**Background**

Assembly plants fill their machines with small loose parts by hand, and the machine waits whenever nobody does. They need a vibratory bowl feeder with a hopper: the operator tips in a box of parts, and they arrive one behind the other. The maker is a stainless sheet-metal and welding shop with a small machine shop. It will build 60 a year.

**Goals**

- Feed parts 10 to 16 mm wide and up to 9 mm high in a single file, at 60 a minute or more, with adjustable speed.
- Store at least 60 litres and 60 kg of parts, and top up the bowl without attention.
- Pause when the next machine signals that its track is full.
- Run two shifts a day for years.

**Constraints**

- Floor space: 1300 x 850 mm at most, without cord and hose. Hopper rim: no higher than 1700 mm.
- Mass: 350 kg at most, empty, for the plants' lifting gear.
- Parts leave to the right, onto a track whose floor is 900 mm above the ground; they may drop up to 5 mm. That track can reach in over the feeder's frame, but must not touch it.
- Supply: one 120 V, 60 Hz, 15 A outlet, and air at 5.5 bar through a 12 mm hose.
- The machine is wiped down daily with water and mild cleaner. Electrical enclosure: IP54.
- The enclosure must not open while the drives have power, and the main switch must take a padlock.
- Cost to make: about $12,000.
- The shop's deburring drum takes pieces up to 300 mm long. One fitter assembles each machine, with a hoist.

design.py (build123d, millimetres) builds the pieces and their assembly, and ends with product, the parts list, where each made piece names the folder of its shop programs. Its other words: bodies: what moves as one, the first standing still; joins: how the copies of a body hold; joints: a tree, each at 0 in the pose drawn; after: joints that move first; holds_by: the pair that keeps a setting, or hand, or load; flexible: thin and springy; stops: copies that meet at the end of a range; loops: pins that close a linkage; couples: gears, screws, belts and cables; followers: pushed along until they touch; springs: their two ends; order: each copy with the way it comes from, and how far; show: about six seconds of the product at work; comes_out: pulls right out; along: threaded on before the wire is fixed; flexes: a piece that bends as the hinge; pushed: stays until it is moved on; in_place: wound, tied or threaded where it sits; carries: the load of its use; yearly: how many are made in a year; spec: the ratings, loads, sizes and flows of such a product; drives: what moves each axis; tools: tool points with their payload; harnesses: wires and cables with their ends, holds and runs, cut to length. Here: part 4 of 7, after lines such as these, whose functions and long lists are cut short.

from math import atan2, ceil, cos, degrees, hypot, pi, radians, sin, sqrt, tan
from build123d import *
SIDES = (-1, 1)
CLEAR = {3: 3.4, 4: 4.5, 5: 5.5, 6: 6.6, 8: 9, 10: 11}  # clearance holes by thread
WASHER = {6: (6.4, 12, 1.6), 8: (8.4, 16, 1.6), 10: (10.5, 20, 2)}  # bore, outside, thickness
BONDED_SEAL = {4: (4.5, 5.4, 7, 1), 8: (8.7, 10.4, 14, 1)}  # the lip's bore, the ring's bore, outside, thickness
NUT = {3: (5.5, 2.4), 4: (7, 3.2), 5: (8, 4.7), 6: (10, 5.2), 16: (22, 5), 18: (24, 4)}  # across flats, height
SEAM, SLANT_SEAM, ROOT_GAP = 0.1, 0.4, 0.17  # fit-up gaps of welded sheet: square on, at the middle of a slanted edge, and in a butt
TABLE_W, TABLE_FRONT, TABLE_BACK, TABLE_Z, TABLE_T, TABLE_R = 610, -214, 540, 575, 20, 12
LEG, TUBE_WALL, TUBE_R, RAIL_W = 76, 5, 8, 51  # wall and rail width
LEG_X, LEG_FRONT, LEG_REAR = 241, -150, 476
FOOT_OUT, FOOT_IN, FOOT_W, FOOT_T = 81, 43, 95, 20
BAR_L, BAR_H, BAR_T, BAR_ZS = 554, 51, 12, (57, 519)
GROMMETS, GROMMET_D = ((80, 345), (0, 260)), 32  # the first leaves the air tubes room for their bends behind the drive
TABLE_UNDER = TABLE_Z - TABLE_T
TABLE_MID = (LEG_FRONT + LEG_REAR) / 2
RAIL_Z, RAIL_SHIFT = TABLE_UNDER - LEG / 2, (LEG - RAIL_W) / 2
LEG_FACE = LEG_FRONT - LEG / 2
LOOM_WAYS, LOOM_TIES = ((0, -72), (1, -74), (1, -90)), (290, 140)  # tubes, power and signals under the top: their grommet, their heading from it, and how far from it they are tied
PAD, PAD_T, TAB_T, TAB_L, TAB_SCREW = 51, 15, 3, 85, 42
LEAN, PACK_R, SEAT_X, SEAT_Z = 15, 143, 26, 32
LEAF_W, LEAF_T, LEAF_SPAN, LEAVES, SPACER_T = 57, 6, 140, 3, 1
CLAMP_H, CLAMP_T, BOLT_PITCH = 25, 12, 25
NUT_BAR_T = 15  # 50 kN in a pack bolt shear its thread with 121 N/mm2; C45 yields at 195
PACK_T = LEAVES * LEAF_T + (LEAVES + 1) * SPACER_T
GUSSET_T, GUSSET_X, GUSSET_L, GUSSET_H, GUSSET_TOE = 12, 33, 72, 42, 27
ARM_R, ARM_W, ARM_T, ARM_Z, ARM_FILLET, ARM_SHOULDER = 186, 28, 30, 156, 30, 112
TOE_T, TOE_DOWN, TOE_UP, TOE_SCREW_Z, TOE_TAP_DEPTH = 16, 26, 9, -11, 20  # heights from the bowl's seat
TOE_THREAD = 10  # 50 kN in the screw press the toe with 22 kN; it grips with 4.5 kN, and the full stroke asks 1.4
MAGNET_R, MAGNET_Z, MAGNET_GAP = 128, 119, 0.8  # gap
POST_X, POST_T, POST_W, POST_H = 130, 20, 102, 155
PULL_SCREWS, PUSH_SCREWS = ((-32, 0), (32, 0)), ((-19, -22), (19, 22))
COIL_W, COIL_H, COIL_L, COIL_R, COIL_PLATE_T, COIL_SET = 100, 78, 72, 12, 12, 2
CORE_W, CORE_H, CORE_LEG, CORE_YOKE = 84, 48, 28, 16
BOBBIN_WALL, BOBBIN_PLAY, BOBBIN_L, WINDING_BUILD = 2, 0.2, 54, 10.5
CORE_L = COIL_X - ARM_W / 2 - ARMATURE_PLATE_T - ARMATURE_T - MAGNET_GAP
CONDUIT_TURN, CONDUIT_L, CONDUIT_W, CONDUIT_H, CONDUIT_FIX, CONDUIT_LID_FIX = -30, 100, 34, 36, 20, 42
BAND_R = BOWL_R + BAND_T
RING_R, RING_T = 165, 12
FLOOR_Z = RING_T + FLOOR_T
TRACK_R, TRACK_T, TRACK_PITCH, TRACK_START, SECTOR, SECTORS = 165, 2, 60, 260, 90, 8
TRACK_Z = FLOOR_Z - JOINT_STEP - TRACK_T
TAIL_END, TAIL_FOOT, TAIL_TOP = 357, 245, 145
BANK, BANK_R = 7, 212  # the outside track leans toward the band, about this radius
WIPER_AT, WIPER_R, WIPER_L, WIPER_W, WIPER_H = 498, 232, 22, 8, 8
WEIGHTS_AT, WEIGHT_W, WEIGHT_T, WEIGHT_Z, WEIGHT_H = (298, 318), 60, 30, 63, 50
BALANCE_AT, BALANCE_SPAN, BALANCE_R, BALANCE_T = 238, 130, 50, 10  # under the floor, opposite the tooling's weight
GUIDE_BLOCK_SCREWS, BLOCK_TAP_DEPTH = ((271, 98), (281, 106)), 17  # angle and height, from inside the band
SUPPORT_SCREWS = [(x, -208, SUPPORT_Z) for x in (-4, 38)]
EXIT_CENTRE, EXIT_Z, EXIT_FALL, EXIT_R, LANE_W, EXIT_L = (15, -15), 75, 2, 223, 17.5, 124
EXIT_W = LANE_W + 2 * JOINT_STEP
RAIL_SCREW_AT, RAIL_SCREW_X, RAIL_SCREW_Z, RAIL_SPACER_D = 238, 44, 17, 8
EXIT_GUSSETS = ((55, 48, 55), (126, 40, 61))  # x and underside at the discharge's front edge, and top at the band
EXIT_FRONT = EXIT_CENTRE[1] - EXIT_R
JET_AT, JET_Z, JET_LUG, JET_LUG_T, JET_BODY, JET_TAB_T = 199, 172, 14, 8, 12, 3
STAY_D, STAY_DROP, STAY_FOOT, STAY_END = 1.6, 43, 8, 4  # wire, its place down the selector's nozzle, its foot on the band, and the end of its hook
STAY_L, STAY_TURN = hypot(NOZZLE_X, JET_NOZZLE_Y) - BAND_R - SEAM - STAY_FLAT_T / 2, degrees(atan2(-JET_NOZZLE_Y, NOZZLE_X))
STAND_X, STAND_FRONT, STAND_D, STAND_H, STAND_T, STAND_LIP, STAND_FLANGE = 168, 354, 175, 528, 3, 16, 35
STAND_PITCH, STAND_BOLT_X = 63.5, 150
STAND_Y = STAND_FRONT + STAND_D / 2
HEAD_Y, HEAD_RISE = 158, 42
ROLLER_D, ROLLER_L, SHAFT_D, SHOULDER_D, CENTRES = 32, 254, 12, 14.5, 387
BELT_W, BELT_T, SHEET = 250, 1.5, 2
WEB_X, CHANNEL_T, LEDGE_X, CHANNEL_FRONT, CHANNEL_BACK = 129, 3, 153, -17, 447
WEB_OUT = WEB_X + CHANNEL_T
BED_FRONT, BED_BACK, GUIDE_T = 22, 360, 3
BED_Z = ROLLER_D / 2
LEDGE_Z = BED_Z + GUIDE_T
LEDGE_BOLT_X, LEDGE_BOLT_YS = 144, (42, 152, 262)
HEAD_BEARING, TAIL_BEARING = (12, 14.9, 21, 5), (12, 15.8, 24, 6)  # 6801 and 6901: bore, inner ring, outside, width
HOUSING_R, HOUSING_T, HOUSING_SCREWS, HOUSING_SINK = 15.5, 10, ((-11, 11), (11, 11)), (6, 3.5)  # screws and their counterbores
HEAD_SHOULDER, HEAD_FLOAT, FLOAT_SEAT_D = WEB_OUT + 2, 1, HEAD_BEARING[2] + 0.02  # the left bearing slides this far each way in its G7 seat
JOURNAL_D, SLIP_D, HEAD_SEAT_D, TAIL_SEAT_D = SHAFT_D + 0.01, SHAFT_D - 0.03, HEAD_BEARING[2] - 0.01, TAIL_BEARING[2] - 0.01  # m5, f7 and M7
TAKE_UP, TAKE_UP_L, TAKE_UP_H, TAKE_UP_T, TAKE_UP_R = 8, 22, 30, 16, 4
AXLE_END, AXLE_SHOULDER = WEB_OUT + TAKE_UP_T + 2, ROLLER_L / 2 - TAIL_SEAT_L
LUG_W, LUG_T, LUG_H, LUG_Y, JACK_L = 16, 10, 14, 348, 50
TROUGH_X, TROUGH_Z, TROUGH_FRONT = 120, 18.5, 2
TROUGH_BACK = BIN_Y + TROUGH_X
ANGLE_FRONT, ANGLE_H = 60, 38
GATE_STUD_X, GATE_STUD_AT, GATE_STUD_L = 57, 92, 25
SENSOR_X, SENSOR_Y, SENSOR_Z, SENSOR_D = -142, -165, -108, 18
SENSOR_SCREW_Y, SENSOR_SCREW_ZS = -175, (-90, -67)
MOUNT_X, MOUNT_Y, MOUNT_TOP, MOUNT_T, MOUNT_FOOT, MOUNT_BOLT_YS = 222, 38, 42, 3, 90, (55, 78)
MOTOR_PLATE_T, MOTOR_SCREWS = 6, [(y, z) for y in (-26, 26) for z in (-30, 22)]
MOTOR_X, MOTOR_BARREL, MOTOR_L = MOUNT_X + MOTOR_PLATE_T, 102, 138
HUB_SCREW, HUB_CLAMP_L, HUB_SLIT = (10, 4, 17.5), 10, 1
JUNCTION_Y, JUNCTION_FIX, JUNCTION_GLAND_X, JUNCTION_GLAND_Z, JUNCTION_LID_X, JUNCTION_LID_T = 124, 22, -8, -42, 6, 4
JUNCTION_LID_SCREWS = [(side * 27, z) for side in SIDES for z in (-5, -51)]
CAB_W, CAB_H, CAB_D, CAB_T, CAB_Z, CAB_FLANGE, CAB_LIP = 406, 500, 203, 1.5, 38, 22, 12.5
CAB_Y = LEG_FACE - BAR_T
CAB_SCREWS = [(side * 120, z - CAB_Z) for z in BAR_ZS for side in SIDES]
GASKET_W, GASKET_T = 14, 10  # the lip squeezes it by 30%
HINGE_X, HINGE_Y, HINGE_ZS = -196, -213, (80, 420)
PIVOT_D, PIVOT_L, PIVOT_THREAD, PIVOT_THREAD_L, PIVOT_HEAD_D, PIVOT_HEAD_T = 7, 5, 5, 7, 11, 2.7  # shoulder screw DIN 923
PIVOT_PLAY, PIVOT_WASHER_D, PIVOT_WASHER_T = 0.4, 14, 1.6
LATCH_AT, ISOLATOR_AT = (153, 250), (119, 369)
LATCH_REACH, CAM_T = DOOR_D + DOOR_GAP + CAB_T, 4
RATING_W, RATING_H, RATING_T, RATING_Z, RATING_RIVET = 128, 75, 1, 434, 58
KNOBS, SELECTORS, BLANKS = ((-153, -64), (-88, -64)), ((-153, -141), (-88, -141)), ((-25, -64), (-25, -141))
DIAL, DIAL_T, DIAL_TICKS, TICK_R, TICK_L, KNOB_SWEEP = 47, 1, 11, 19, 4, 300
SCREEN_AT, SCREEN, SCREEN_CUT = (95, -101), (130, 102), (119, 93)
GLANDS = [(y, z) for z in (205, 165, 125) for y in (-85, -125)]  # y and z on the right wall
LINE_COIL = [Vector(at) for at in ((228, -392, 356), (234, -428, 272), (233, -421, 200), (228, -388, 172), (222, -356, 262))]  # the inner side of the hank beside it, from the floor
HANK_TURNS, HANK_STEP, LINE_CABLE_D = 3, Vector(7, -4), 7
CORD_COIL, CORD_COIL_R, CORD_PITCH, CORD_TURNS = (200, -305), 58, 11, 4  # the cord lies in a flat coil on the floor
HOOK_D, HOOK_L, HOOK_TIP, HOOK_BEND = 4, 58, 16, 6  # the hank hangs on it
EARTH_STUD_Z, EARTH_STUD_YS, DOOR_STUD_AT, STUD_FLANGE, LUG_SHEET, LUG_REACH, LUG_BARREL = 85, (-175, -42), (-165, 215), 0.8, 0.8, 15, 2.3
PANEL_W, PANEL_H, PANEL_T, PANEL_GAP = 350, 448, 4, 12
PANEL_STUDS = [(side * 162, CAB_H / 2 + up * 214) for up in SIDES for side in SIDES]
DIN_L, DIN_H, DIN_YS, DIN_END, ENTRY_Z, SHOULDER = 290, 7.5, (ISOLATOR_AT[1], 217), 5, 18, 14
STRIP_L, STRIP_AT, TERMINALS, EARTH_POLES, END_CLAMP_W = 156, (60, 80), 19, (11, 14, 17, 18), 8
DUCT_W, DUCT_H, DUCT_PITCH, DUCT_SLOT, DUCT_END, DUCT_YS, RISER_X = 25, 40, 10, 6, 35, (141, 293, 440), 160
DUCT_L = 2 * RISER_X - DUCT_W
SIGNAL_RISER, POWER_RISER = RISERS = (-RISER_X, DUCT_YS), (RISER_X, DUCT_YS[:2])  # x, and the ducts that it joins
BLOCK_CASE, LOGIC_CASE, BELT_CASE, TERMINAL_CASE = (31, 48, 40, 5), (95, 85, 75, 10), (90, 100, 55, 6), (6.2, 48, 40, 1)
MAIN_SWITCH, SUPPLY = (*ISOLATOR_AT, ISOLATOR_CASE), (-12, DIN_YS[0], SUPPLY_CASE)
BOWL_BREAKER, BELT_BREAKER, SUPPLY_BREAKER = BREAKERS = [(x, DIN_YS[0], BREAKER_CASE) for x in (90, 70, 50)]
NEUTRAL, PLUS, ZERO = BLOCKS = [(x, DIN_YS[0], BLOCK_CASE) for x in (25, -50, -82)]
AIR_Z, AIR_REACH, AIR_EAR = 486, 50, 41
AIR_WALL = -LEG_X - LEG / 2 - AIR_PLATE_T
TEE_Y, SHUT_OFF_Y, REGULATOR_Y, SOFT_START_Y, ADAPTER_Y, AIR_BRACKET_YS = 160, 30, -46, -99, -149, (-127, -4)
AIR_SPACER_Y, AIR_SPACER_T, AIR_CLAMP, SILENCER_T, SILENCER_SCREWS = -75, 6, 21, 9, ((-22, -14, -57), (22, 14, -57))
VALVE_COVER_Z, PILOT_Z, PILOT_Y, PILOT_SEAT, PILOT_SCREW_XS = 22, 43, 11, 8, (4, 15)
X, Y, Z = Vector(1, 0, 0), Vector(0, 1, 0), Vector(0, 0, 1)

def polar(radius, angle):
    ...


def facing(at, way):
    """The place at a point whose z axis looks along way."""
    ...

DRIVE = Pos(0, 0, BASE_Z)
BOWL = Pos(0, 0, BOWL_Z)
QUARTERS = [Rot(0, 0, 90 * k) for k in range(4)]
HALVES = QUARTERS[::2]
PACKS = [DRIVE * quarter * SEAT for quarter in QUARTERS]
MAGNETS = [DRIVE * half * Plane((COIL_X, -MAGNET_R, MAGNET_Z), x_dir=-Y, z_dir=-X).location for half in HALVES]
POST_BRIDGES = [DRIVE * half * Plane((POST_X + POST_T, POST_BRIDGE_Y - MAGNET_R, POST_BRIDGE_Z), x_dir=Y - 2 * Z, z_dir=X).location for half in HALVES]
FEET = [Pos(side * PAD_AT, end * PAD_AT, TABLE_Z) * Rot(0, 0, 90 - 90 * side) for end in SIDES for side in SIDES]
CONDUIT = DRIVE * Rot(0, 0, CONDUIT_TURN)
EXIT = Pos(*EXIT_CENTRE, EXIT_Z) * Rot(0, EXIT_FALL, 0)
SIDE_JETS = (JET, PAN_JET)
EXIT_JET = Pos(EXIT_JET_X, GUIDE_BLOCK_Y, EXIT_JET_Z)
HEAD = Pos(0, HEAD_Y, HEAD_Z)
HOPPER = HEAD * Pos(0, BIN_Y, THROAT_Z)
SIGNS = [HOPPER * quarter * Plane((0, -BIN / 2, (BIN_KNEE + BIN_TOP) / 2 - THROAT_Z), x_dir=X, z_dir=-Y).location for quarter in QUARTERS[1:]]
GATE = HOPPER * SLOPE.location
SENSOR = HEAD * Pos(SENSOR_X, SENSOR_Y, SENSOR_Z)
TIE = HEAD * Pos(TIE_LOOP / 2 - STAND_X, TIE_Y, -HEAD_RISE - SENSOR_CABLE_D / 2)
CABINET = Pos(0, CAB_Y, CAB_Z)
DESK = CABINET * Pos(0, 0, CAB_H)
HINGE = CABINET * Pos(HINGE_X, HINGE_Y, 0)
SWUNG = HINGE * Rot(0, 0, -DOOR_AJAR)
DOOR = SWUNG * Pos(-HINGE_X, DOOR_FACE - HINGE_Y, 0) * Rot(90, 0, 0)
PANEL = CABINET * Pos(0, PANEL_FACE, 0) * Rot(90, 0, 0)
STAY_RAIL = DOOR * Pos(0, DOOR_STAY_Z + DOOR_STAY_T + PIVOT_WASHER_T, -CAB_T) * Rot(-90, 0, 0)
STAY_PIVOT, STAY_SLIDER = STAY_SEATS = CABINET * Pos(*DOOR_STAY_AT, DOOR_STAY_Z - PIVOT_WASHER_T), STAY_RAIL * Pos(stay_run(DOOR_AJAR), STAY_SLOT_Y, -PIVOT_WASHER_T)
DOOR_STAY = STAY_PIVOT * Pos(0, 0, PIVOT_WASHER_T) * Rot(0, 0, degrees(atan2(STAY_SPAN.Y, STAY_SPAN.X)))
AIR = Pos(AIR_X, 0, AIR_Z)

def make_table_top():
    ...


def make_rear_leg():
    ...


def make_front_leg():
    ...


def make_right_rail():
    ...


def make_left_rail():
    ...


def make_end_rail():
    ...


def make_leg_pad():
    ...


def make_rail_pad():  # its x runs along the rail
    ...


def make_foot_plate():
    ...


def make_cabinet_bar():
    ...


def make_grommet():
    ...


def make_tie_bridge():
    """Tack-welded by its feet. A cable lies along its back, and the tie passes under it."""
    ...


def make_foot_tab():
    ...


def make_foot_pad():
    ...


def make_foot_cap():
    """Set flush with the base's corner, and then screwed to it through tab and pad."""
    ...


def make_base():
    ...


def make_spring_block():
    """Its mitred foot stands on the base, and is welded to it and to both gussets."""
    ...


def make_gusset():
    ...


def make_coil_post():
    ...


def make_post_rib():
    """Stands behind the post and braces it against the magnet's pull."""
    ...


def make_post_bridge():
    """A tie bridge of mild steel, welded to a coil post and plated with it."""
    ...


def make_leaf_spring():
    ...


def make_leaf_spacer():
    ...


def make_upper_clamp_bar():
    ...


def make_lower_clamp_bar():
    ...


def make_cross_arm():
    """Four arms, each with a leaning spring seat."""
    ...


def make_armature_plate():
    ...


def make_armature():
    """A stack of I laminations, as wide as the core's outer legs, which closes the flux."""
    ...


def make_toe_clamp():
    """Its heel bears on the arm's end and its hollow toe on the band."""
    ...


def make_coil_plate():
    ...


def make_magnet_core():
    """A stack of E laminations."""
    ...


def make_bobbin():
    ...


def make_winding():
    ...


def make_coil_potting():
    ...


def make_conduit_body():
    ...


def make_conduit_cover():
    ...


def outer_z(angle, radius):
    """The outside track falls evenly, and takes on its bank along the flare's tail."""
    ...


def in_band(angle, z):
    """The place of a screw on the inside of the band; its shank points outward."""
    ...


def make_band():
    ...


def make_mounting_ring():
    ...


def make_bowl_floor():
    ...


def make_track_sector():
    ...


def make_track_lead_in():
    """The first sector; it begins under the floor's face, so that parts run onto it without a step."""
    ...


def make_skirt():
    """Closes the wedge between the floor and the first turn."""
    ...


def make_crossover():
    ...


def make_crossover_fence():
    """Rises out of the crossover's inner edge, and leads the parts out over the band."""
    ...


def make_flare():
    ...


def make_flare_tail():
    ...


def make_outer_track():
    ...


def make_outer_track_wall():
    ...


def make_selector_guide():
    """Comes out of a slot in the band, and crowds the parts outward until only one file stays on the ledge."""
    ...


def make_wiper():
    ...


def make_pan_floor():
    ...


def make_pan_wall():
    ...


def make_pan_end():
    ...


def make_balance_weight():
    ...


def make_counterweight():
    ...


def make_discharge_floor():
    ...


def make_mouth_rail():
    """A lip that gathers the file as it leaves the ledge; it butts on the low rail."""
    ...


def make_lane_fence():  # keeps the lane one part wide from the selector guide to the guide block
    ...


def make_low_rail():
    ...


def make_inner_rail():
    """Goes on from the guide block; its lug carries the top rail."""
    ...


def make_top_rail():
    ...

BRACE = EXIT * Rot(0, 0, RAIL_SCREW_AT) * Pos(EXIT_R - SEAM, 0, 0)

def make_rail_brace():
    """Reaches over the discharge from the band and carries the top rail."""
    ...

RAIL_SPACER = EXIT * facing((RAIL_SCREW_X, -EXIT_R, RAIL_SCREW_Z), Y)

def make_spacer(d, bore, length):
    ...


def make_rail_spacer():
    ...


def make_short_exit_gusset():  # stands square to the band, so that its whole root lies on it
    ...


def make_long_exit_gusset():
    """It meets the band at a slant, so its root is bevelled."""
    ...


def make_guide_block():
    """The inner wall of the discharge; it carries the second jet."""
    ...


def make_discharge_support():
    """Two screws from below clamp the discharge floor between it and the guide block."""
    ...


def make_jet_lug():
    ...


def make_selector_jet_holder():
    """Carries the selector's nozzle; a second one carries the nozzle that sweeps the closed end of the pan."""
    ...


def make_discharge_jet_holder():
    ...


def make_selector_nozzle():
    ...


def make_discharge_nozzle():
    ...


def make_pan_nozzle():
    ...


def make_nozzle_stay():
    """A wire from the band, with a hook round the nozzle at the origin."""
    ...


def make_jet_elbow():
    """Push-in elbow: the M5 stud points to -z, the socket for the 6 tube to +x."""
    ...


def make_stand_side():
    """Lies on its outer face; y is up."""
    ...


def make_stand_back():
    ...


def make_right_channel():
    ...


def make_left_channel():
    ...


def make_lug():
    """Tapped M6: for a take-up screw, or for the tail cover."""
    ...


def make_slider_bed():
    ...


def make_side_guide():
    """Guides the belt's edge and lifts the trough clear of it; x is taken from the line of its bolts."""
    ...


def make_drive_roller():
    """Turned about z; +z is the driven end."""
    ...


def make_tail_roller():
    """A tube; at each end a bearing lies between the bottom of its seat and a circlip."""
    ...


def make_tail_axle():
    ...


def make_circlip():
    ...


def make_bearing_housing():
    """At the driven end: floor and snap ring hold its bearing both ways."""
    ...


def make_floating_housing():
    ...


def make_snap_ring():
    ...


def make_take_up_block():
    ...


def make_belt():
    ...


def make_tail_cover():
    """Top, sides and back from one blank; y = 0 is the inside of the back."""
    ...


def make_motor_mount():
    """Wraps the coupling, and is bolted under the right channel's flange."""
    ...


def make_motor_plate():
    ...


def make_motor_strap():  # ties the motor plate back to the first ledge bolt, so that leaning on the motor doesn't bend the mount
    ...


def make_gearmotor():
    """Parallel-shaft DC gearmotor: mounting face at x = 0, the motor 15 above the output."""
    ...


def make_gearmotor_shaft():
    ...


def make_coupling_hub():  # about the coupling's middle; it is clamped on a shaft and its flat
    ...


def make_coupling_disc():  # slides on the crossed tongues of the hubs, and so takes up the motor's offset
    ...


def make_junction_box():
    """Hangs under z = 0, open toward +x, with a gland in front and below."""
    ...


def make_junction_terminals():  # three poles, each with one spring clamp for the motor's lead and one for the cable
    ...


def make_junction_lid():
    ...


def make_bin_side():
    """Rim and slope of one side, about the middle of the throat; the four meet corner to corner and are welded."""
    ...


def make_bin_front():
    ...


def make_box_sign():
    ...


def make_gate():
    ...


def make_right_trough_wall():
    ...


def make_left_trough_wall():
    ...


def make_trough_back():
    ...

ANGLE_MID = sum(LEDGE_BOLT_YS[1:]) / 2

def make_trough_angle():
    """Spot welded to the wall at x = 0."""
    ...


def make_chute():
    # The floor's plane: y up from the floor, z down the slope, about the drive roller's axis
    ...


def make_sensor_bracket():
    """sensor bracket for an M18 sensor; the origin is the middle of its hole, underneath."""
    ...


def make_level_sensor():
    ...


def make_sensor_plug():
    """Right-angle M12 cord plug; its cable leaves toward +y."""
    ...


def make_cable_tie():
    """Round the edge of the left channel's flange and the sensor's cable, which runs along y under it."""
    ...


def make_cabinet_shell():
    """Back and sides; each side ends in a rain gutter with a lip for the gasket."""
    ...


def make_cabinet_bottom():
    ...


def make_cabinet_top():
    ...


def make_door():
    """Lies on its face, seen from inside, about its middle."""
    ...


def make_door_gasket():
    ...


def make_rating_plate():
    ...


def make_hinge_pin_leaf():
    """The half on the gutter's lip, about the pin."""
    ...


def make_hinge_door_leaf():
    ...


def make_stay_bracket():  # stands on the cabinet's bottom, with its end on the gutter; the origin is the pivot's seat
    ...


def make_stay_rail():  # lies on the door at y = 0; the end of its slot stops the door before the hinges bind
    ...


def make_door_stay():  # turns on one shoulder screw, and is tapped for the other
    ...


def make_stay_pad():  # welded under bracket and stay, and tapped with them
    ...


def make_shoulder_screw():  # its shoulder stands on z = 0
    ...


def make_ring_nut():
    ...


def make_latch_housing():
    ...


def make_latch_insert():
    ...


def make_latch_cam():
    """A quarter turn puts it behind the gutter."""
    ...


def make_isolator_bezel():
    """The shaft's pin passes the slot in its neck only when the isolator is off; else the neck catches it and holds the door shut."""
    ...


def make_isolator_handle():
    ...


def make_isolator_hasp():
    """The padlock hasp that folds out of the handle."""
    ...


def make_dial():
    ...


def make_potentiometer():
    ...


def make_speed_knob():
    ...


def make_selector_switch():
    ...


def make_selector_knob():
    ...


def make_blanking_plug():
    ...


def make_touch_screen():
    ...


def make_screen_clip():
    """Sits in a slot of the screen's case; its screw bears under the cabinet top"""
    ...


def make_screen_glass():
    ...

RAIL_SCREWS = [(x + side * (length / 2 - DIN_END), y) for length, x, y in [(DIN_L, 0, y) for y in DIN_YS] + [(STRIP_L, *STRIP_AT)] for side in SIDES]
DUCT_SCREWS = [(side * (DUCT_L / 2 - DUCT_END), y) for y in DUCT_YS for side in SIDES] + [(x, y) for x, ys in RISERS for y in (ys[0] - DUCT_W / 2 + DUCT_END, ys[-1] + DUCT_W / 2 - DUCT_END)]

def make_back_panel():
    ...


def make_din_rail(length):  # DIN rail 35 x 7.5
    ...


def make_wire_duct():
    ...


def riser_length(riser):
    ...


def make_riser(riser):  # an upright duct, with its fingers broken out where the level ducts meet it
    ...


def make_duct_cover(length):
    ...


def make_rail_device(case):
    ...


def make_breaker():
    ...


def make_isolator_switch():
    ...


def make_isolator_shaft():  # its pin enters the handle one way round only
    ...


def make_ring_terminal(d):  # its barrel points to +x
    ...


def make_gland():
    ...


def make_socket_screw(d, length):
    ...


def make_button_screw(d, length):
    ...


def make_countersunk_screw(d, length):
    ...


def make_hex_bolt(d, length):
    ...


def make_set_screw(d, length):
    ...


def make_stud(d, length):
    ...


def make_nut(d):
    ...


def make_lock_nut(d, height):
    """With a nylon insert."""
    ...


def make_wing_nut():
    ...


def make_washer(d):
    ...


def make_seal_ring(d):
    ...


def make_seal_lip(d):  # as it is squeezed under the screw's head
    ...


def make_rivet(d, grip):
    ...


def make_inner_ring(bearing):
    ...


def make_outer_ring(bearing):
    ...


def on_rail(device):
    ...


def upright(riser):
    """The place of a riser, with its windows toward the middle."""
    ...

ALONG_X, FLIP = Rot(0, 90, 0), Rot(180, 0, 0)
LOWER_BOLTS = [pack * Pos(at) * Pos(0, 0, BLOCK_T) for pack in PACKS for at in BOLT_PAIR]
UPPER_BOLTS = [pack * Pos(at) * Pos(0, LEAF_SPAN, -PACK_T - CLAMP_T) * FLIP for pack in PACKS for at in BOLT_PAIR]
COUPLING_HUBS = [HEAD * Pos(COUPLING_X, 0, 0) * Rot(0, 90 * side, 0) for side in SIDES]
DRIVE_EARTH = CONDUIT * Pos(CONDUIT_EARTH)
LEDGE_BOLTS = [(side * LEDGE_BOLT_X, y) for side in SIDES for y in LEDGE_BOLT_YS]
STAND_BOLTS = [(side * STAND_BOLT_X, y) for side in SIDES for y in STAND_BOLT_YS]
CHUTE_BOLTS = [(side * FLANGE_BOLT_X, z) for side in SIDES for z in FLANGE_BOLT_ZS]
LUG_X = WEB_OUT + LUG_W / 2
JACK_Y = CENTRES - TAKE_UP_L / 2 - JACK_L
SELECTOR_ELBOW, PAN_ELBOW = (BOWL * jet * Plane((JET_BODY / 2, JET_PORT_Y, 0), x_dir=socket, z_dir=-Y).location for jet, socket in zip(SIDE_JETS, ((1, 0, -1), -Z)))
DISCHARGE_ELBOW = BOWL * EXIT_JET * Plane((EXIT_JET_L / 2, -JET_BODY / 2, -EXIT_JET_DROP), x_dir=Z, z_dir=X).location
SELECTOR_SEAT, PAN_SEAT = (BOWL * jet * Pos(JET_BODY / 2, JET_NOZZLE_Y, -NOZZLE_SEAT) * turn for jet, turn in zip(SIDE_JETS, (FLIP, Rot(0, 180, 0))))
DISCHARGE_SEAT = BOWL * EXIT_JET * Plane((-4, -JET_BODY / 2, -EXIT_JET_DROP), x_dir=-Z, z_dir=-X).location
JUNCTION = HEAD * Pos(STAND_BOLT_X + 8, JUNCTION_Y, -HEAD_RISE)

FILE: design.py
CORD_GRIPS = [CONDUIT * facing(at, way) for at, way in (((-64, 0, 16), -X), ((64, 0, 16), X), ((0, 31, 16), Y))]
MOTOR_GLAND, LINE_GLAND, BOWL_GLAND, SENSOR_GLAND, CORD_GLAND, VALVE_GLAND = CABINET_GLANDS = [CABINET * facing((CAB_W / 2, y, z), X) for y, z in GLANDS]
OUTLET = AIR * facing((0, ADAPTER_Y - 15, 0), -Y)
PILOT = AIR * Pos(0, SOFT_START_Y + PILOT_Y, PILOT_Z)
LINE_PLUG, MAINS_PLUG = Pos(233, -413, 165), facing((CORD_COIL[0] + CORD_COIL_R + CORD_PITCH * CORD_TURNS + 45, CORD_COIL[1] + 130, 18), Y)
# Tie points: x along the bar, z away from the face that carries it
LEG_BRIDGES, UNDER_BRIDGES, TOP_BRIDGES, BACK_BRIDGES, FLOOR_BRIDGES, (AIR_BRIDGE,) = BRIDGE_SETS = [[Plane(at, x_dir=bar, z_dir=up).location for at, bar in places] for up, places in (
    (-X, [((LEG_X - LEG / 2, LEG_FRONT + y, z), bar) for y, z, bar in ((8, 425, Y), (-16, 290, Z), (16, 290, Z))]),
    (-Z, [(Vector(*GROMMETS[k], TABLE_UNDER) + polar(reach, way), Vector(polar(1, way))) for k, way in LOOM_WAYS for reach in LOOM_TIES]),
    (Z, [((x, y, TABLE_Z), bar) for x, y, bar in ((GROMMETS[0][0], 230, Y), (-165, -66, X - Y), (96, -164, 2 * Y - X), (166, -24, X), (-43, 203, 2 * X + 3 * Y), (-153, 106, 3 * X + 2 * Y))]),
    (Y, [((side * 75, CAB_Y, 245), X) for side in SIDES]), (Z, [((90, CAB_Y + GLANDS[1][0] + y, CAB_Z + CAB_T), X) for y in (21, 7, -7, -21)]), (-X, [((AIR_WALL, AIR_SPACER_Y, AIR_Z), Z)]))]
BOWL_BRIDGE = BOWL * Rot(0, 0, WEIGHTS_AT[0]) * Plane((BAND_R + WEIGHT_T, 0, WEIGHT_Z + WEIGHT_H / 2), x_dir=Z, z_dir=X).location  # keeps a tube off the discharge's edge
BRIDGES = [*sum(BRIDGE_SETS, []), BOWL_BRIDGE]
REAR_BRIDGE, LEFT_BRIDGE, FRONT_BRIDGE, RIGHT_BRIDGE, *PILOT_BRIDGES = TOP_BRIDGES
HOOK = Plane((CAB_W / 2, (LINE_COIL[0] + HANK_STEP * (HANK_TURNS + 1) / 2).Y, LINE_COIL[0].Z - (LINE_CABLE_D + HOOK_D) / 2), x_dir=Z, z_dir=X).location
HANK_TIES = [Plane(at + HANK_STEP * HANK_TURNS / 2, x_dir=(after - before).cross(HANK_STEP).cross(after - before), z_dir=before - after).location
             for before, at, after in zip(LINE_COIL, LINE_COIL[1:3], LINE_COIL[2:])]

if __name__ == "__main__":
    front_leg, rear_leg, end_rail, foot_plate, cabinet_bar, grommet = make_front_leg(), make_rear_leg(), make_end_rail(), make_foot_plate(), make_cabinet_bar(), make_grommet()
    foot_tab, foot_pad, foot_cap, spring_block, gusset, coil_post = make_foot_tab(), make_foot_pad(), make_foot_cap(), make_spring_block(), make_gusset(), make_coil_post()
    leaf_spring, leaf_spacer, upper_clamp_bar, lower_clamp_bar = make_leaf_spring(), make_leaf_spacer(), make_upper_clamp_bar(), make_lower_clamp_bar()
    armature, toe_clamp, coil_plate, magnet_core, bobbin, winding, coil_potting = make_armature(), make_toe_clamp(), make_coil_plate(), make_magnet_core(), make_bobbin(), make_winding(), make_coil_potting()
    track_sector, jet_elbow, stand_side, lug, side_guide, bin_side = make_track_sector(), make_jet_elbow(), make_stand_side(), make_lug(), make_side_guide(), make_bin_side()
    take_up_block, trough_angle, wing_nut, gland, ring_nut = make_take_up_block(), make_trough_angle(), make_wing_nut(), make_gland(), make_ring_nut()
    washer_m6, washer_m8, nut_m5, nut_m6, terminal = make_washer(6), make_washer(8), make_nut(5), make_nut(6), make_rail_device(TERMINAL_CASE)
    screw_m8x16, screw_m8x25, screw_m6x12, button_m4x6 = make_socket_screw(8, 16), make_socket_screw(8, 25), make_socket_screw(6, 12), make_button_screw(4, 6)
    wire_duct, tie_bridge, button_m3x8, washer_m10 = make_wire_duct(), make_tie_bridge(), make_button_screw(3, 8), make_washer(10)
    assembly = Compound(children=[
        Pos(0, 0, TABLE_UNDER) * make_table_top(),  # Table top-1
        *[Pos(side * LEG_X, LEG_FRONT, FOOT_T) * front_leg for side in SIDES],  # Front leg
        *[Pos(side * LEG_X, LEG_REAR, FOOT_T) * rear_leg for side in SIDES],  # Rear leg
        Pos(-LEG_X - RAIL_SHIFT, TABLE_MID, RAIL_Z) * make_left_rail(),  # Left rail-1
        Pos(LEG_X + RAIL_SHIFT, TABLE_MID, RAIL_Z) * make_right_rail(),  # Right rail-1
        *[facing((side * LEG_X, LEG_FACE + TUBE_WALL, z), Y) * make_leg_pad() for side in SIDES for z in BAR_ZS],  # Leg pad
        Pos(TUBE_WALL - LEG_X - LEG / 2, 0, RAIL_Z) * Plane.YZ.location * make_rail_pad(),  # Rail pad-1
        *[Pos(0, y, RAIL_Z) * end_rail for y in (LEG_FRONT - RAIL_SHIFT, LEG_REAR + RAIL_SHIFT)],  # End rail
        *[Pos(side * LEG_X, y, 0) * Rot(0, 0, 90 - 90 * side) * foot_plate for y in (LEG_FRONT, LEG_REAR) for side in SIDES],  # Foot plate
        *[Pos(x, y, TABLE_Z) * grommet for x, y in GROMMETS],  # Grommet
        *[place * tie_bridge for place in BRIDGES],  # Tie bridge
        *[Pos(0, LEG_FACE, z) * Rot(90, 0, 0) * cabinet_bar for z in BAR_ZS],  # Cabinet bar
        *[facing((side * LEG_X, CAB_Y, z), -Y) * washer_m8 for z in BAR_ZS for side in SIDES],  # Bar washer
        *[facing((side * LEG_X, CAB_Y - WASHER[8][2], z), -Y) * screw_m8x25 for z in BAR_ZS for side in SIDES],  # Bar screw

        *[foot * foot_tab for foot in FEET],  # Foot tab
        *[foot * Pos(0, 0, TAB_T) * foot_pad for foot in FEET],  # Foot pad
        *[foot * Pos(0, 0, TAB_T + PAD_T) * foot_cap for foot in FEET],  # Foot cap
        *[foot * Pos(0, 0, TAB_T + PAD_T) * FLIP * screw_m6x12 for foot in FEET],  # Foot cap screw
        *[foot * Pos(TAB_SCREW, 0, TAB_T) * washer_m6 for foot in FEET],  # Foot washer
        *[foot * Pos(TAB_SCREW, 0, TAB_T + WASHER[6][2]) * make_socket_screw(6, 16) for foot in FEET],  # Foot screw
        DRIVE * make_base(),  # Base-1
        *[pack * spring_block for pack in PACKS],  # Spring block
        *[DRIVE * quarter * Pos(GUSSET_X, side * (LEAF_W + GUSSET_T) / 2 - PACK_R, 0) * Rot(90, 0, 0) * gusset for quarter in QUARTERS for side in SIDES],  # Gusset
        *[DRIVE * half * Pos(POST_X, -MAGNET_R, 0) * coil_post for half in HALVES],  # Coil post
        *[DRIVE * half * Pos(POST_X + POST_T, -MAGNET_R, 0) * Rot(90, 0, 0) * make_post_rib() for half in HALVES],  # Post rib
        *[place * make_post_bridge() for place in POST_BRIDGES],  # Post bridge
        *[pack * Pos(0, 0, -(k + 1) * (LEAF_T + SPACER_T)) * leaf_spring for pack in PACKS for k in range(LEAVES)],  # Leaf spring
        *[pack * Pos(0, y, -k * (LEAF_T + SPACER_T) - SPACER_T) * leaf_spacer for y in (0, LEAF_SPAN) for pack in PACKS for k in range(LEAVES + 1)],  # Leaf spacer
        *[pack * Pos(0, 0, -PACK_T - NUT_BAR_T) * lower_clamp_bar for pack in PACKS],  # Lower clamp bar
        *[pack * Pos(0, LEAF_SPAN, -PACK_T - CLAMP_T) * upper_clamp_bar for pack in PACKS],  # Upper clamp bar
        *[seat * washer_m10 for seat in LOWER_BOLTS],  # Lower pack washer
        *[seat * washer_m10 for seat in UPPER_BOLTS],  # Upper pack washer
        *[seat * Pos(0, 0, WASHER[10][2]) * make_socket_screw(10, 60) for seat in LOWER_BOLTS],  # Lower pack bolt
        *[seat * Pos(0, 0, WASHER[10][2]) * make_socket_screw(10, 55) for seat in UPPER_BOLTS],  # Upper pack bolt
        DRIVE * Pos(0, 0, ARM_Z) * make_cross_arm(),  # Cross arm-1
        *[BOWL * half * Pos(ARM_W / 2, -MAGNET_R, -4) * make_armature_plate() for half in HALVES],  # Armature plate

        *[magnet * Pos(0, 0, CORE_L + MAGNET_GAP) * armature for magnet in MAGNETS],  # Armature
        *[BOWL * quarter * Pos(ARM_R, 0, 0) * toe_clamp for quarter in QUARTERS],  # Toe clamp
        *[BOWL * quarter * facing((ARM_R + TOE_T, 0, TOE_SCREW_Z), X) * make_socket_screw(TOE_THREAD, 30) for quarter in QUARTERS],  # Toe screw
        *[magnet * coil_plate for magnet in MAGNETS],  # Coil plate
        *[magnet * magnet_core for magnet in MAGNETS],  # Magnet core
        *[magnet * Pos(0, 0, CORE_YOKE) * bobbin for magnet in MAGNETS],  # Bobbin
        *[magnet * Pos(0, 0, CORE_YOKE + BOBBIN_WALL) * winding for magnet in MAGNETS],  # Winding
        *[magnet * coil_potting for magnet in MAGNETS],  # Coil potting
        *[DRIVE * half * facing((POST_X + POST_T, y - MAGNET_R, MAGNET_Z + z), X) * make_socket_screw(8, 30) for half in HALVES for y, z in PULL_SCREWS],  # Pull screw
        *[DRIVE * half * facing((POST_X - COIL_SET + 25, y - MAGNET_R, MAGNET_Z + z), X) * screw_m8x25 for half in HALVES for y, z in PUSH_SCREWS],  # Push screw
        CONDUIT * make_conduit_body(),  # Conduit body-1
        *[CONDUIT * Pos(side * CONDUIT_FIX, 0, 3) * make_socket_screw(5, 10) for side in SIDES],  # Conduit screw
        DRIVE_EARTH * make_ring_terminal(4),  # Drive earth lug-1
        DRIVE_EARTH * Pos(0, 0, LUG_SHEET) * button_m4x6,  # Drive earth screw-1
        CONDUIT * Pos(0, 0, CONDUIT_H) * make_conduit_cover(),  # Conduit cover-1
        *[CONDUIT * Pos(side * CONDUIT_LID_FIX, 0, CONDUIT_H + 3) * make_button_screw(4, 10) for side in SIDES],  # Conduit cover screw
        *[grip * gland for grip in CORD_GRIPS],  # Cord grip

        BOWL * make_band(),  # Band-1
        BOWL * make_mounting_ring(),  # Mounting ring-1
        BOWL * Pos(0, 0, RING_T) * make_bowl_floor(),  # Bowl floor-1
        BOWL * Pos(0, 0, TRACK_Z) * Rot(0, 0, TRACK_START) * make_track_lead_in(),  # Track lead in-1
        *[BOWL * Pos(0, 0, TRACK_Z + k * TRACK_PITCH * SECTOR / 360) * Rot(0, 0, TRACK_START + k * SECTOR) * track_sector for k in range(1, SECTORS)],  # Track sector
        BOWL * Pos(0, 0, FLOOR_Z) * Rot(0, 0, TRACK_START) * make_skirt(),  # Skirt-1
        BOWL * make_crossover(),  # Crossover-1
        BOWL * make_crossover_fence(),  # Crossover fence-1
        BOWL * make_flare(),  # Flare-1
        BOWL * make_flare_tail(),  # Flare tail-1
        BOWL * make_outer_track(),  # Outer track-1
        BOWL * make_outer_track_wall(),  # Outer track wall-1
        BOWL * make_selector_guide(),  # Selector guide-1
        BOWL * Rot(0, 0, WIPER_AT) * Pos(WIPER_R, 0, outer_z(WIPER_AT - 1, WIPER_R)) * Rot(0, -BANK, 0) * make_wiper(),  # Wiper-1
        BOWL * make_pan_floor(),  # Pan floor-1
        BOWL * make_pan_wall(),  # Pan wall-1
        BOWL * Rot(0, 0, TAIL_END) * make_pan_end(),  # Pan end-1
        *[BOWL * Rot(0, 0, angle) * Pos(0, 0, WEIGHT_Z) * make_counterweight() for angle in WEIGHTS_AT],  # Counterweight
        BOWL * Rot(0, 0, BALANCE_AT) * Pos(0, 0, RING_T - BALANCE_T) * make_balance_weight(),  # Balance weight-1
        BOWL * EXIT * make_discharge_floor(),  # Discharge floor-1
        BOWL * EXIT * make_mouth_rail(),  # Mouth rail-1
        BOWL * EXIT * make_lane_fence(),  # Lane fence-1
        BOWL * EXIT * make_low_rail(),  # Low rail-1
        BOWL * EXIT * Pos(0, EXIT_W - EXIT_R, 0) * make_inner_rail(),  # Inner rail-1
        BOWL * EXIT * make_top_rail(),  # Top rail-1
        BOWL * BRACE * make_rail_brace(),  # Rail brace-1
        BOWL * RAIL_SPACER * make_rail_spacer(),  # Rail spacer-1
        BOWL * BRACE * facing((SEAM + TRACK_T, 0, RAIL_SCREW_Z), X) * button_m4x6,  # Brace screw-1
        BOWL * RAIL_SPACER * Pos(0, 0, -TRACK_T) * FLIP * make_button_screw(4, 30),  # Spacer screw-1
        BOWL * RAIL_SPACER * Pos(0, 0, EXIT_W + TRACK_T) * make_lock_nut(4, 5),  # Spacer nut-1
        BOWL * Rot(0, 0, degrees(atan2(EXIT_GUSSETS[0][0], -EXIT_FRONT))) * Plane.YZ.location * make_short_exit_gusset(),  # Short exit gusset-1
        BOWL * Plane.YZ.offset(EXIT_GUSSETS[1][0]).location * make_long_exit_gusset(),  # Long exit gusset-1
        BOWL * make_guide_block(),  # Guide block-1
        BOWL * make_discharge_support(),  # Discharge support-1
        *[BOWL * in_band(*at) * make_countersunk_screw(4, 16) for at in GUIDE_BLOCK_SCREWS],  # Guide block screw
        *[BOWL * facing(at, -Z) * make_socket_screw(4, 30) for at in SUPPORT_SCREWS],  # Support screw
        *[BOWL * jet * make_jet_lug() for jet in SIDE_JETS],  # Jet lug
        *[BOWL * jet * make_selector_jet_holder() for jet in SIDE_JETS],  # Selector jet holder
        SELECTOR_SEAT * make_selector_nozzle(),  # Selector nozzle-1
        SELECTOR_SEAT * Pos(0, 0, STAY_DROP) * Rot(0, 0, STAY_TURN) * make_nozzle_stay(),  # Nozzle stay-1
        PAN_SEAT * make_pan_nozzle(),  # Pan nozzle-1
        *[BOWL * jet * facing((JET_TAB_T, 0, 0), X) * make_socket_screw(5, 10) for jet in SIDE_JETS],  # Selector jet screw
        BOWL * EXIT_JET * make_discharge_jet_holder(),  # Discharge jet holder-1
        DISCHARGE_SEAT * make_discharge_nozzle(),  # Discharge nozzle-1
        BOWL * EXIT_JET * facing((0, -JET_TAB_T, 0), -Y) * make_socket_screw(5, 16),  # Discharge jet screw-1
        *[place * jet_elbow for place in (SELECTOR_ELBOW, DISCHARGE_ELBOW, PAN_ELBOW)],  # Jet elbow

        *[Plane((side * STAND_X, STAND_Y, TABLE_Z + STAND_H / 2), x_dir=-side * Y, z_dir=-side * X).location * stand_side for side in SIDES],  # Stand side
        Pos(0, STAND_FRONT + STAND_D - STAND_T, TABLE_Z) * make_stand_back(),  # Stand back-1
        *[Pos(x, HEAD_Y + y, TABLE_Z + STAND_T) * screw_m8x16 for x, y in STAND_BOLTS],  # Stand screw
        HEAD * make_left_channel(),  # Left channel-1
        HEAD * make_right_channel(),  # Right channel-1
        *[HEAD * Pos(x, y, CHANNEL_T - HEAD_RISE) * make_hex_bolt(6, 16) for x, y in STAND_BOLTS],  # Channel bolt
        *[HEAD * Pos(x, y, -HEAD_RISE - STAND_T) * FLIP * nut_m6 for x, y in STAND_BOLTS],  # Channel nut
        *[HEAD * Pos(side * LUG_X, y, 0) * lug for side in SIDES for y in (LUG_Y, CHANNEL_BACK - LUG_T / 2)],  # Lug
        HEAD * Pos(0, 0, BED_Z - SHEET) * make_slider_bed(),  # Slider bed-1
        *[HEAD * Pos(side * LEDGE_BOLT_X, 0, BED_Z + GUIDE_T / 2) * Rot(0, 90 - 90 * side, 0) * side_guide for side in SIDES],  # Side guide
        *[HEAD * Pos(x, y, LEDGE_Z + SHEET * (x > 0 or y > ANGLE_FRONT)) * make_hex_bolt(6, 20) for x, y in LEDGE_BOLTS],  # Ledge bolt
        *[HEAD * Pos(x, y, BED_Z - SHEET - CHANNEL_T) * Rot(180, 0, 30) * nut_m6 for x, y in LEDGE_BOLTS],  # Ledge nut
        HEAD * ALONG_X * make_drive_roller(),  # Drive roller-1
        HEAD * HALVES[1] * Pos(WEB_OUT, 0, 0) * make_floating_housing(),  # Floating housing-1
        HEAD * Pos(WEB_OUT, 0, 0) * make_bearing_housing(),  # Bearing housing-1
        *[HEAD * facing((side * HEAD_SHOULDER, 0, 0), side * X) * make_outer_ring(HEAD_BEARING) for side in SIDES],  # Head bearing outer
        *[HEAD * facing((side * HEAD_SHOULDER, 0, 0), side * X) * make_inner_ring(HEAD_BEARING) for side in SIDES],  # Head bearing inner
        HEAD * facing((HEAD_SHOULDER, 0, 0), -X) * make_snap_ring(),  # Snap ring-1
        *[HEAD * facing((side * (WEB_OUT + HOUSING_T - HOUSING_SINK[1]), y, z), side * X) * make_socket_screw(3, 10) for side in SIDES for y, z in HOUSING_SCREWS],  # Housing screw
        HEAD * Pos(0, CENTRES, 0) * ALONG_X * make_tail_roller(),  # Tail roller-1
        HEAD * Pos(0, CENTRES, 0) * ALONG_X * make_tail_axle(),  # Tail axle-1
        *[HEAD * facing((side * AXLE_SHOULDER, CENTRES, 0), side * X) * make_outer_ring(TAIL_BEARING) for side in SIDES],  # Tail bearing outer
        *[HEAD * facing((side * AXLE_SHOULDER, CENTRES, 0), side * X) * make_inner_ring(TAIL_BEARING) for side in SIDES],  # Tail bearing inner
        *[HEAD * facing((side * (AXLE_SHOULDER + TAIL_BEARING[3]), CENTRES, 0), side * X) * make_circlip() for side in SIDES],  # Circlip
        *[HEAD * Pos(side * (WEB_OUT + SEAM + TAKE_UP_T / 2), CENTRES, 0) * take_up_block for side in SIDES],  # Take up block
        *[HEAD * Pos(side * (WEB_OUT + SEAM + TAKE_UP_T / 2), CENTRES, SLIP_D / 2 + 8) * make_set_screw(5, 8) for side in SIDES],  # Axle set screw
        *[HEAD * facing((side * LUG_X, JACK_Y, 0), -Y) * make_hex_bolt(6, JACK_L) for side in SIDES],  # Jack screw
        *[HEAD * facing((side * LUG_X, LUG_Y - LUG_T / 2, 0), -Y) * nut_m6 for side in SIDES],  # Jack nut
        HEAD * make_belt(),  # Belt-1
        HEAD * Pos(0, CHANNEL_BACK, 0) * make_tail_cover(),  # Tail cover-1
        *[HEAD * facing((side * LUG_X, CHANNEL_BACK + SHEET, 0), Y) * make_button_screw(6, 12) for side in SIDES],  # Cover screw
        HEAD * make_motor_mount(),  # Motor mount-1
        HEAD * Pos(MOUNT_X, 0, 0) * make_motor_plate(),  # Motor plate-1
        HEAD * Pos(0, 0, LEDGE_Z) * make_motor_strap(),  # Motor strap-1
        *[HEAD * Pos(STAND_BOLT_X, y, CHANNEL_T - HEAD_RISE) * make_hex_bolt(6, 16) for y in MOUNT_BOLT_YS],  # Mount bolt
        *[HEAD * Pos(STAND_BOLT_X, y, -HEAD_RISE - MOUNT_T) * FLIP * nut_m6 for y in MOUNT_BOLT_YS],  # Mount nut
        HEAD * Pos(MOTOR_X, 0, 0) * make_gearmotor(),  # Gearmotor-1
        HEAD * Pos(MOTOR_X, 0, 0) * make_gearmotor_shaft(),  # Gearmotor shaft-1
        *[HEAD * facing((MOUNT_X, y, z), -X) * make_socket_screw(5, 16) for y, z in MOTOR_SCREWS],  # Motor screw
        *[hub * make_coupling_hub() for hub in COUPLING_HUBS],  # Coupling hub
        COUPLING_HUBS[1] * make_coupling_disc(),  # Coupling disc-1
        *[hub * facing(HUB_SCREW, Y) * make_socket_screw(4, 12) for hub in COUPLING_HUBS],  # Coupling screw
        JUNCTION * make_junction_box(),  # Junction box-1
        *[JUNCTION * Pos(0, side * JUNCTION_FIX, CHANNEL_T) * make_button_screw(4, 12) for side in SIDES],  # Junction screw
        JUNCTION * make_junction_terminals(),  # Junction terminals-1
        JUNCTION * Pos(JUNCTION_LID_X, 0, 0) * make_junction_lid(),  # Junction lid-1
        *[JUNCTION * facing((JUNCTION_LID_X + JUNCTION_LID_T, y, z), X) * make_button_screw(3, 12) for y, z in JUNCTION_LID_SCREWS],  # Junction lid screw

        HOPPER * make_bin_front(),  # Bin front-1
        *[HOPPER * quarter * bin_side for quarter in QUARTERS[1:]],  # Bin side
        *[place * make_box_sign() for place in SIGNS],  # Box sign
        HEAD * make_left_trough_wall(),  # Left trough wall-1
        HEAD * make_right_trough_wall(),  # Right trough wall-1
        HEAD * Pos(0, TROUGH_BACK, 0) * make_trough_back(),  # Trough back-1
        *[HEAD * Pos(0, ANGLE_MID, LEDGE_Z) * half * Pos(TROUGH_X, 0, 0) * trough_angle for half in HALVES[::-1]],  # Trough angle
        GATE * make_gate(),  # Gate-1
        *[GATE * Pos(side * GATE_STUD_X, GATE_STUD_AT, -SHEET) * make_stud(6, GATE_STUD_L) for side in SIDES],  # Gate stud
        *[GATE * Pos(side * GATE_STUD_X, GATE_STUD_AT, SHEET) * washer_m6 for side in SIDES],  # Gate washer
        *[GATE * Pos(side * GATE_STUD_X, GATE_STUD_AT, SHEET + WASHER[6][2]) * wing_nut for side in SIDES],  # Wing nut
        HEAD * make_chute(),  # Chute-1
        *[HEAD * facing((x, TROUGH_FRONT + SHEET, z), Y) * make_hex_bolt(6, 20) for x, z in CHUTE_BOLTS],  # Chute screw
        *[HEAD * facing((x, TROUGH_FRONT - SHEET, z), -Y) * washer_m6 for x, z in CHUTE_BOLTS],  # Chute washer
        *[HEAD * facing((x, TROUGH_FRONT - SHEET - WASHER[6][2], z), -Y) * nut_m6 for x, z in CHUTE_BOLTS],  # Chute nut
        SENSOR * make_sensor_bracket(),  # Sensor bracket-1
        *[HEAD * facing((SHEET - TROUGH_X, SENSOR_SCREW_Y, z), X) * make_button_screw(5, 10) for z in SENSOR_SCREW_ZS],  # Bracket screw
        *[HEAD * facing((-TROUGH_X - SHEET, SENSOR_SCREW_Y, z), -X) * nut_m5 for z in SENSOR_SCREW_ZS],  # Bracket nut
        SENSOR * make_level_sensor(),  # Level sensor-1
        *[SENSOR * Pos(0, 0, z) * make_nut(SENSOR_D) for z in (SHEET, -NUT[SENSOR_D][1])],  # Sensor nut
        SENSOR * Pos(0, 0, 34) * make_sensor_plug(),  # Sensor plug-1
        TIE * make_cable_tie(),  # Cable tie-1

        CABINET * make_cabinet_shell(),  # Cabinet shell-1
        DESK * make_cabinet_top(),  # Cabinet top-1
        CABINET * Rot(0, 180, 0) * make_cabinet_bottom(),  # Cabinet bottom-1
        *[CABINET * facing((x, -CAB_T, z), -Y) * make_seal_ring(8) for x, z in CAB_SCREWS],  # Cabinet washer
        *[CABINET * facing((x, -CAB_T, z), -Y) * make_seal_lip(8) for x, z in CAB_SCREWS],  # Cabinet washer seal
        *[CABINET * facing((x, -CAB_T - BONDED_SEAL[8][3], z), -Y) * make_socket_screw(8, 12) for x, z in CAB_SCREWS],  # Cabinet screw
        DOOR * Pos(0, CAB_H / 2, 0) * Rot(0, 180, 0) * make_door(),  # Door-1
        DOOR * Pos(0, CAB_H / 2, -CAB_T - GASKET_T) * make_door_gasket(),  # Door gasket-1
        DOOR * Pos(0, RATING_Z, 0) * make_rating_plate(),  # Rating plate-1
        *[DOOR * Pos(side * RATING_RIVET, RATING_Z, RATING_T) * make_rivet(3, RATING_T + CAB_T) for side in SIDES],  # Rivet
        *[HINGE * Pos(0, 0, z) * make_hinge_pin_leaf() for z in HINGE_ZS],  # Hinge pin leaf
        *[SWUNG * Pos(0, 0, z) * make_hinge_door_leaf() for z in HINGE_ZS],  # Hinge door leaf
        STAY_PIVOT * make_stay_bracket(),  # Stay bracket-1
        STAY_RAIL * make_stay_rail(),  # Stay rail-1
        DOOR_STAY * make_door_stay(),  # Door stay-1
        *[seat * Pos(0, 0, -PIVOT_THREAD_L) * make_stay_pad() for seat in STAY_SEATS],  # Stay pad
        *[seat * make_spacer(PIVOT_WASHER_D, PIVOT_D + PIVOT_PLAY, PIVOT_WASHER_T) for seat in STAY_SEATS],  # Stay washer
        *[seat * make_shoulder_screw() for seat in STAY_SEATS],  # Stay screw
        DOOR * Pos(*LATCH_AT) * make_latch_housing(),  # Latch housing-1
        DOOR * Pos(*LATCH_AT) * make_latch_insert(),  # Latch insert-1
        DOOR * Pos(*LATCH_AT, -LATCH_REACH) * make_latch_cam(),  # Latch cam-1
        DOOR * Pos(*LATCH_AT, -LATCH_REACH - CAM_T) * FLIP * washer_m6,  # Cam washer-1
        DOOR * Pos(*LATCH_AT, -LATCH_REACH - CAM_T - WASHER[6][2]) * FLIP * screw_m6x12,  # Cam screw-1
        DOOR * Pos(*ISOLATOR_AT) * make_isolator_bezel(),  # Isolator bezel-1
        DOOR * Pos(*ISOLATOR_AT) * make_isolator_handle(),  # Isolator handle-1
        DOOR * Pos(*ISOLATOR_AT) * make_isolator_hasp(),  # Isolator hasp-1
        *[DOOR * Pos(x, z, -CAB_T) * FLIP * ring_nut for x, z in (LATCH_AT, ISOLATOR_AT)],  # Door ring nut
        *[DESK * Pos(x, y) * make_dial() for x, y in KNOBS],  # Dial
        *[DESK * Pos(x, y, DIAL_T) * make_potentiometer() for x, y in KNOBS],  # Potentiometer
        *[DESK * Pos(x, y, DIAL_T) * make_speed_knob() for x, y in KNOBS],  # Speed knob
        *[DESK * Pos(x, y) * make_selector_switch() for x, y in SELECTORS],  # Selector switch
        *[DESK * Pos(x, y) * Rot(0, 0, 45) * make_selector_knob() for x, y in SELECTORS],  # Selector knob

        *[DESK * Pos(x, y) * make_blanking_plug() for x, y in BLANKS],  # Blanking plug
        *[DESK * Pos(x, y, -CAB_T) * FLIP * ring_nut for x, y in (*KNOBS, *SELECTORS, *BLANKS)],  # Ring nut
        DESK * Pos(*SCREEN_AT) * make_touch_screen(),  # Touch screen-1
        DESK * Pos(*SCREEN_AT) * make_screen_glass(),  # Screen glass-1
        *[DESK * Pos(*SCREEN_AT) * half * Pos(SCREEN_CUT[0] / 2, 0) * make_screen_clip() for half in HALVES],  # Screen clip
        *[CABINET * facing((x, 0, z), -Y) * make_stud(6, 25) for x, z in PANEL_STUDS],  # Panel stud
        *[CABINET * facing((x, -CAB_T, z), -Y) * make_spacer(12, CLEAR[6], PANEL_GAP) for x, z in PANEL_STUDS],  # Panel spacer
        PANEL * make_back_panel(),  # Back panel-1
        *[PANEL * Pos(x, y) * nut_m6 for x, y in PANEL_STUDS],  # Panel nut
        *[PANEL * Pos(0, y) * make_din_rail(DIN_L) for y in DIN_YS],  # DIN rail
        PANEL * Pos(STRIP_AT) * make_din_rail(STRIP_L),  # Terminal rail-1
        *[PANEL * Pos(0, y) * wire_duct for y in DUCT_YS],  # Wire duct
        upright(SIGNAL_RISER) * make_riser(SIGNAL_RISER),  # Signal riser-1
        upright(POWER_RISER) * make_riser(POWER_RISER),  # Power riser-1
        *[PANEL * Pos(x, y, 1) * button_m4x6 for x, y in RAIL_SCREWS + DUCT_SCREWS],  # Panel screw
        *[PANEL * Pos(0, y, DUCT_H) * make_duct_cover(DUCT_L) for y in DUCT_YS],  # Duct cover
        upright(SIGNAL_RISER) * Pos(0, 0, DUCT_H) * make_duct_cover(riser_length(SIGNAL_RISER)),  # Signal riser cover-1
        upright(POWER_RISER) * Pos(0, 0, DUCT_H) * make_duct_cover(riser_length(POWER_RISER)),  # Power riser cover-1
        on_rail(MAIN_SWITCH) * make_isolator_switch(),  # Isolator switch-1
        on_rail(MAIN_SWITCH) * make_isolator_shaft(),  # Isolator shaft-1
        on_rail(BOWL_BREAKER) * make_breaker(),  # Bowl breaker-1
        *[on_rail(breaker) * make_breaker() for breaker in BREAKERS[1:]],  # Breaker
        *[on_rail(device) * make_rail_device(BLOCK_CASE) for device in BLOCKS],  # Distribution block
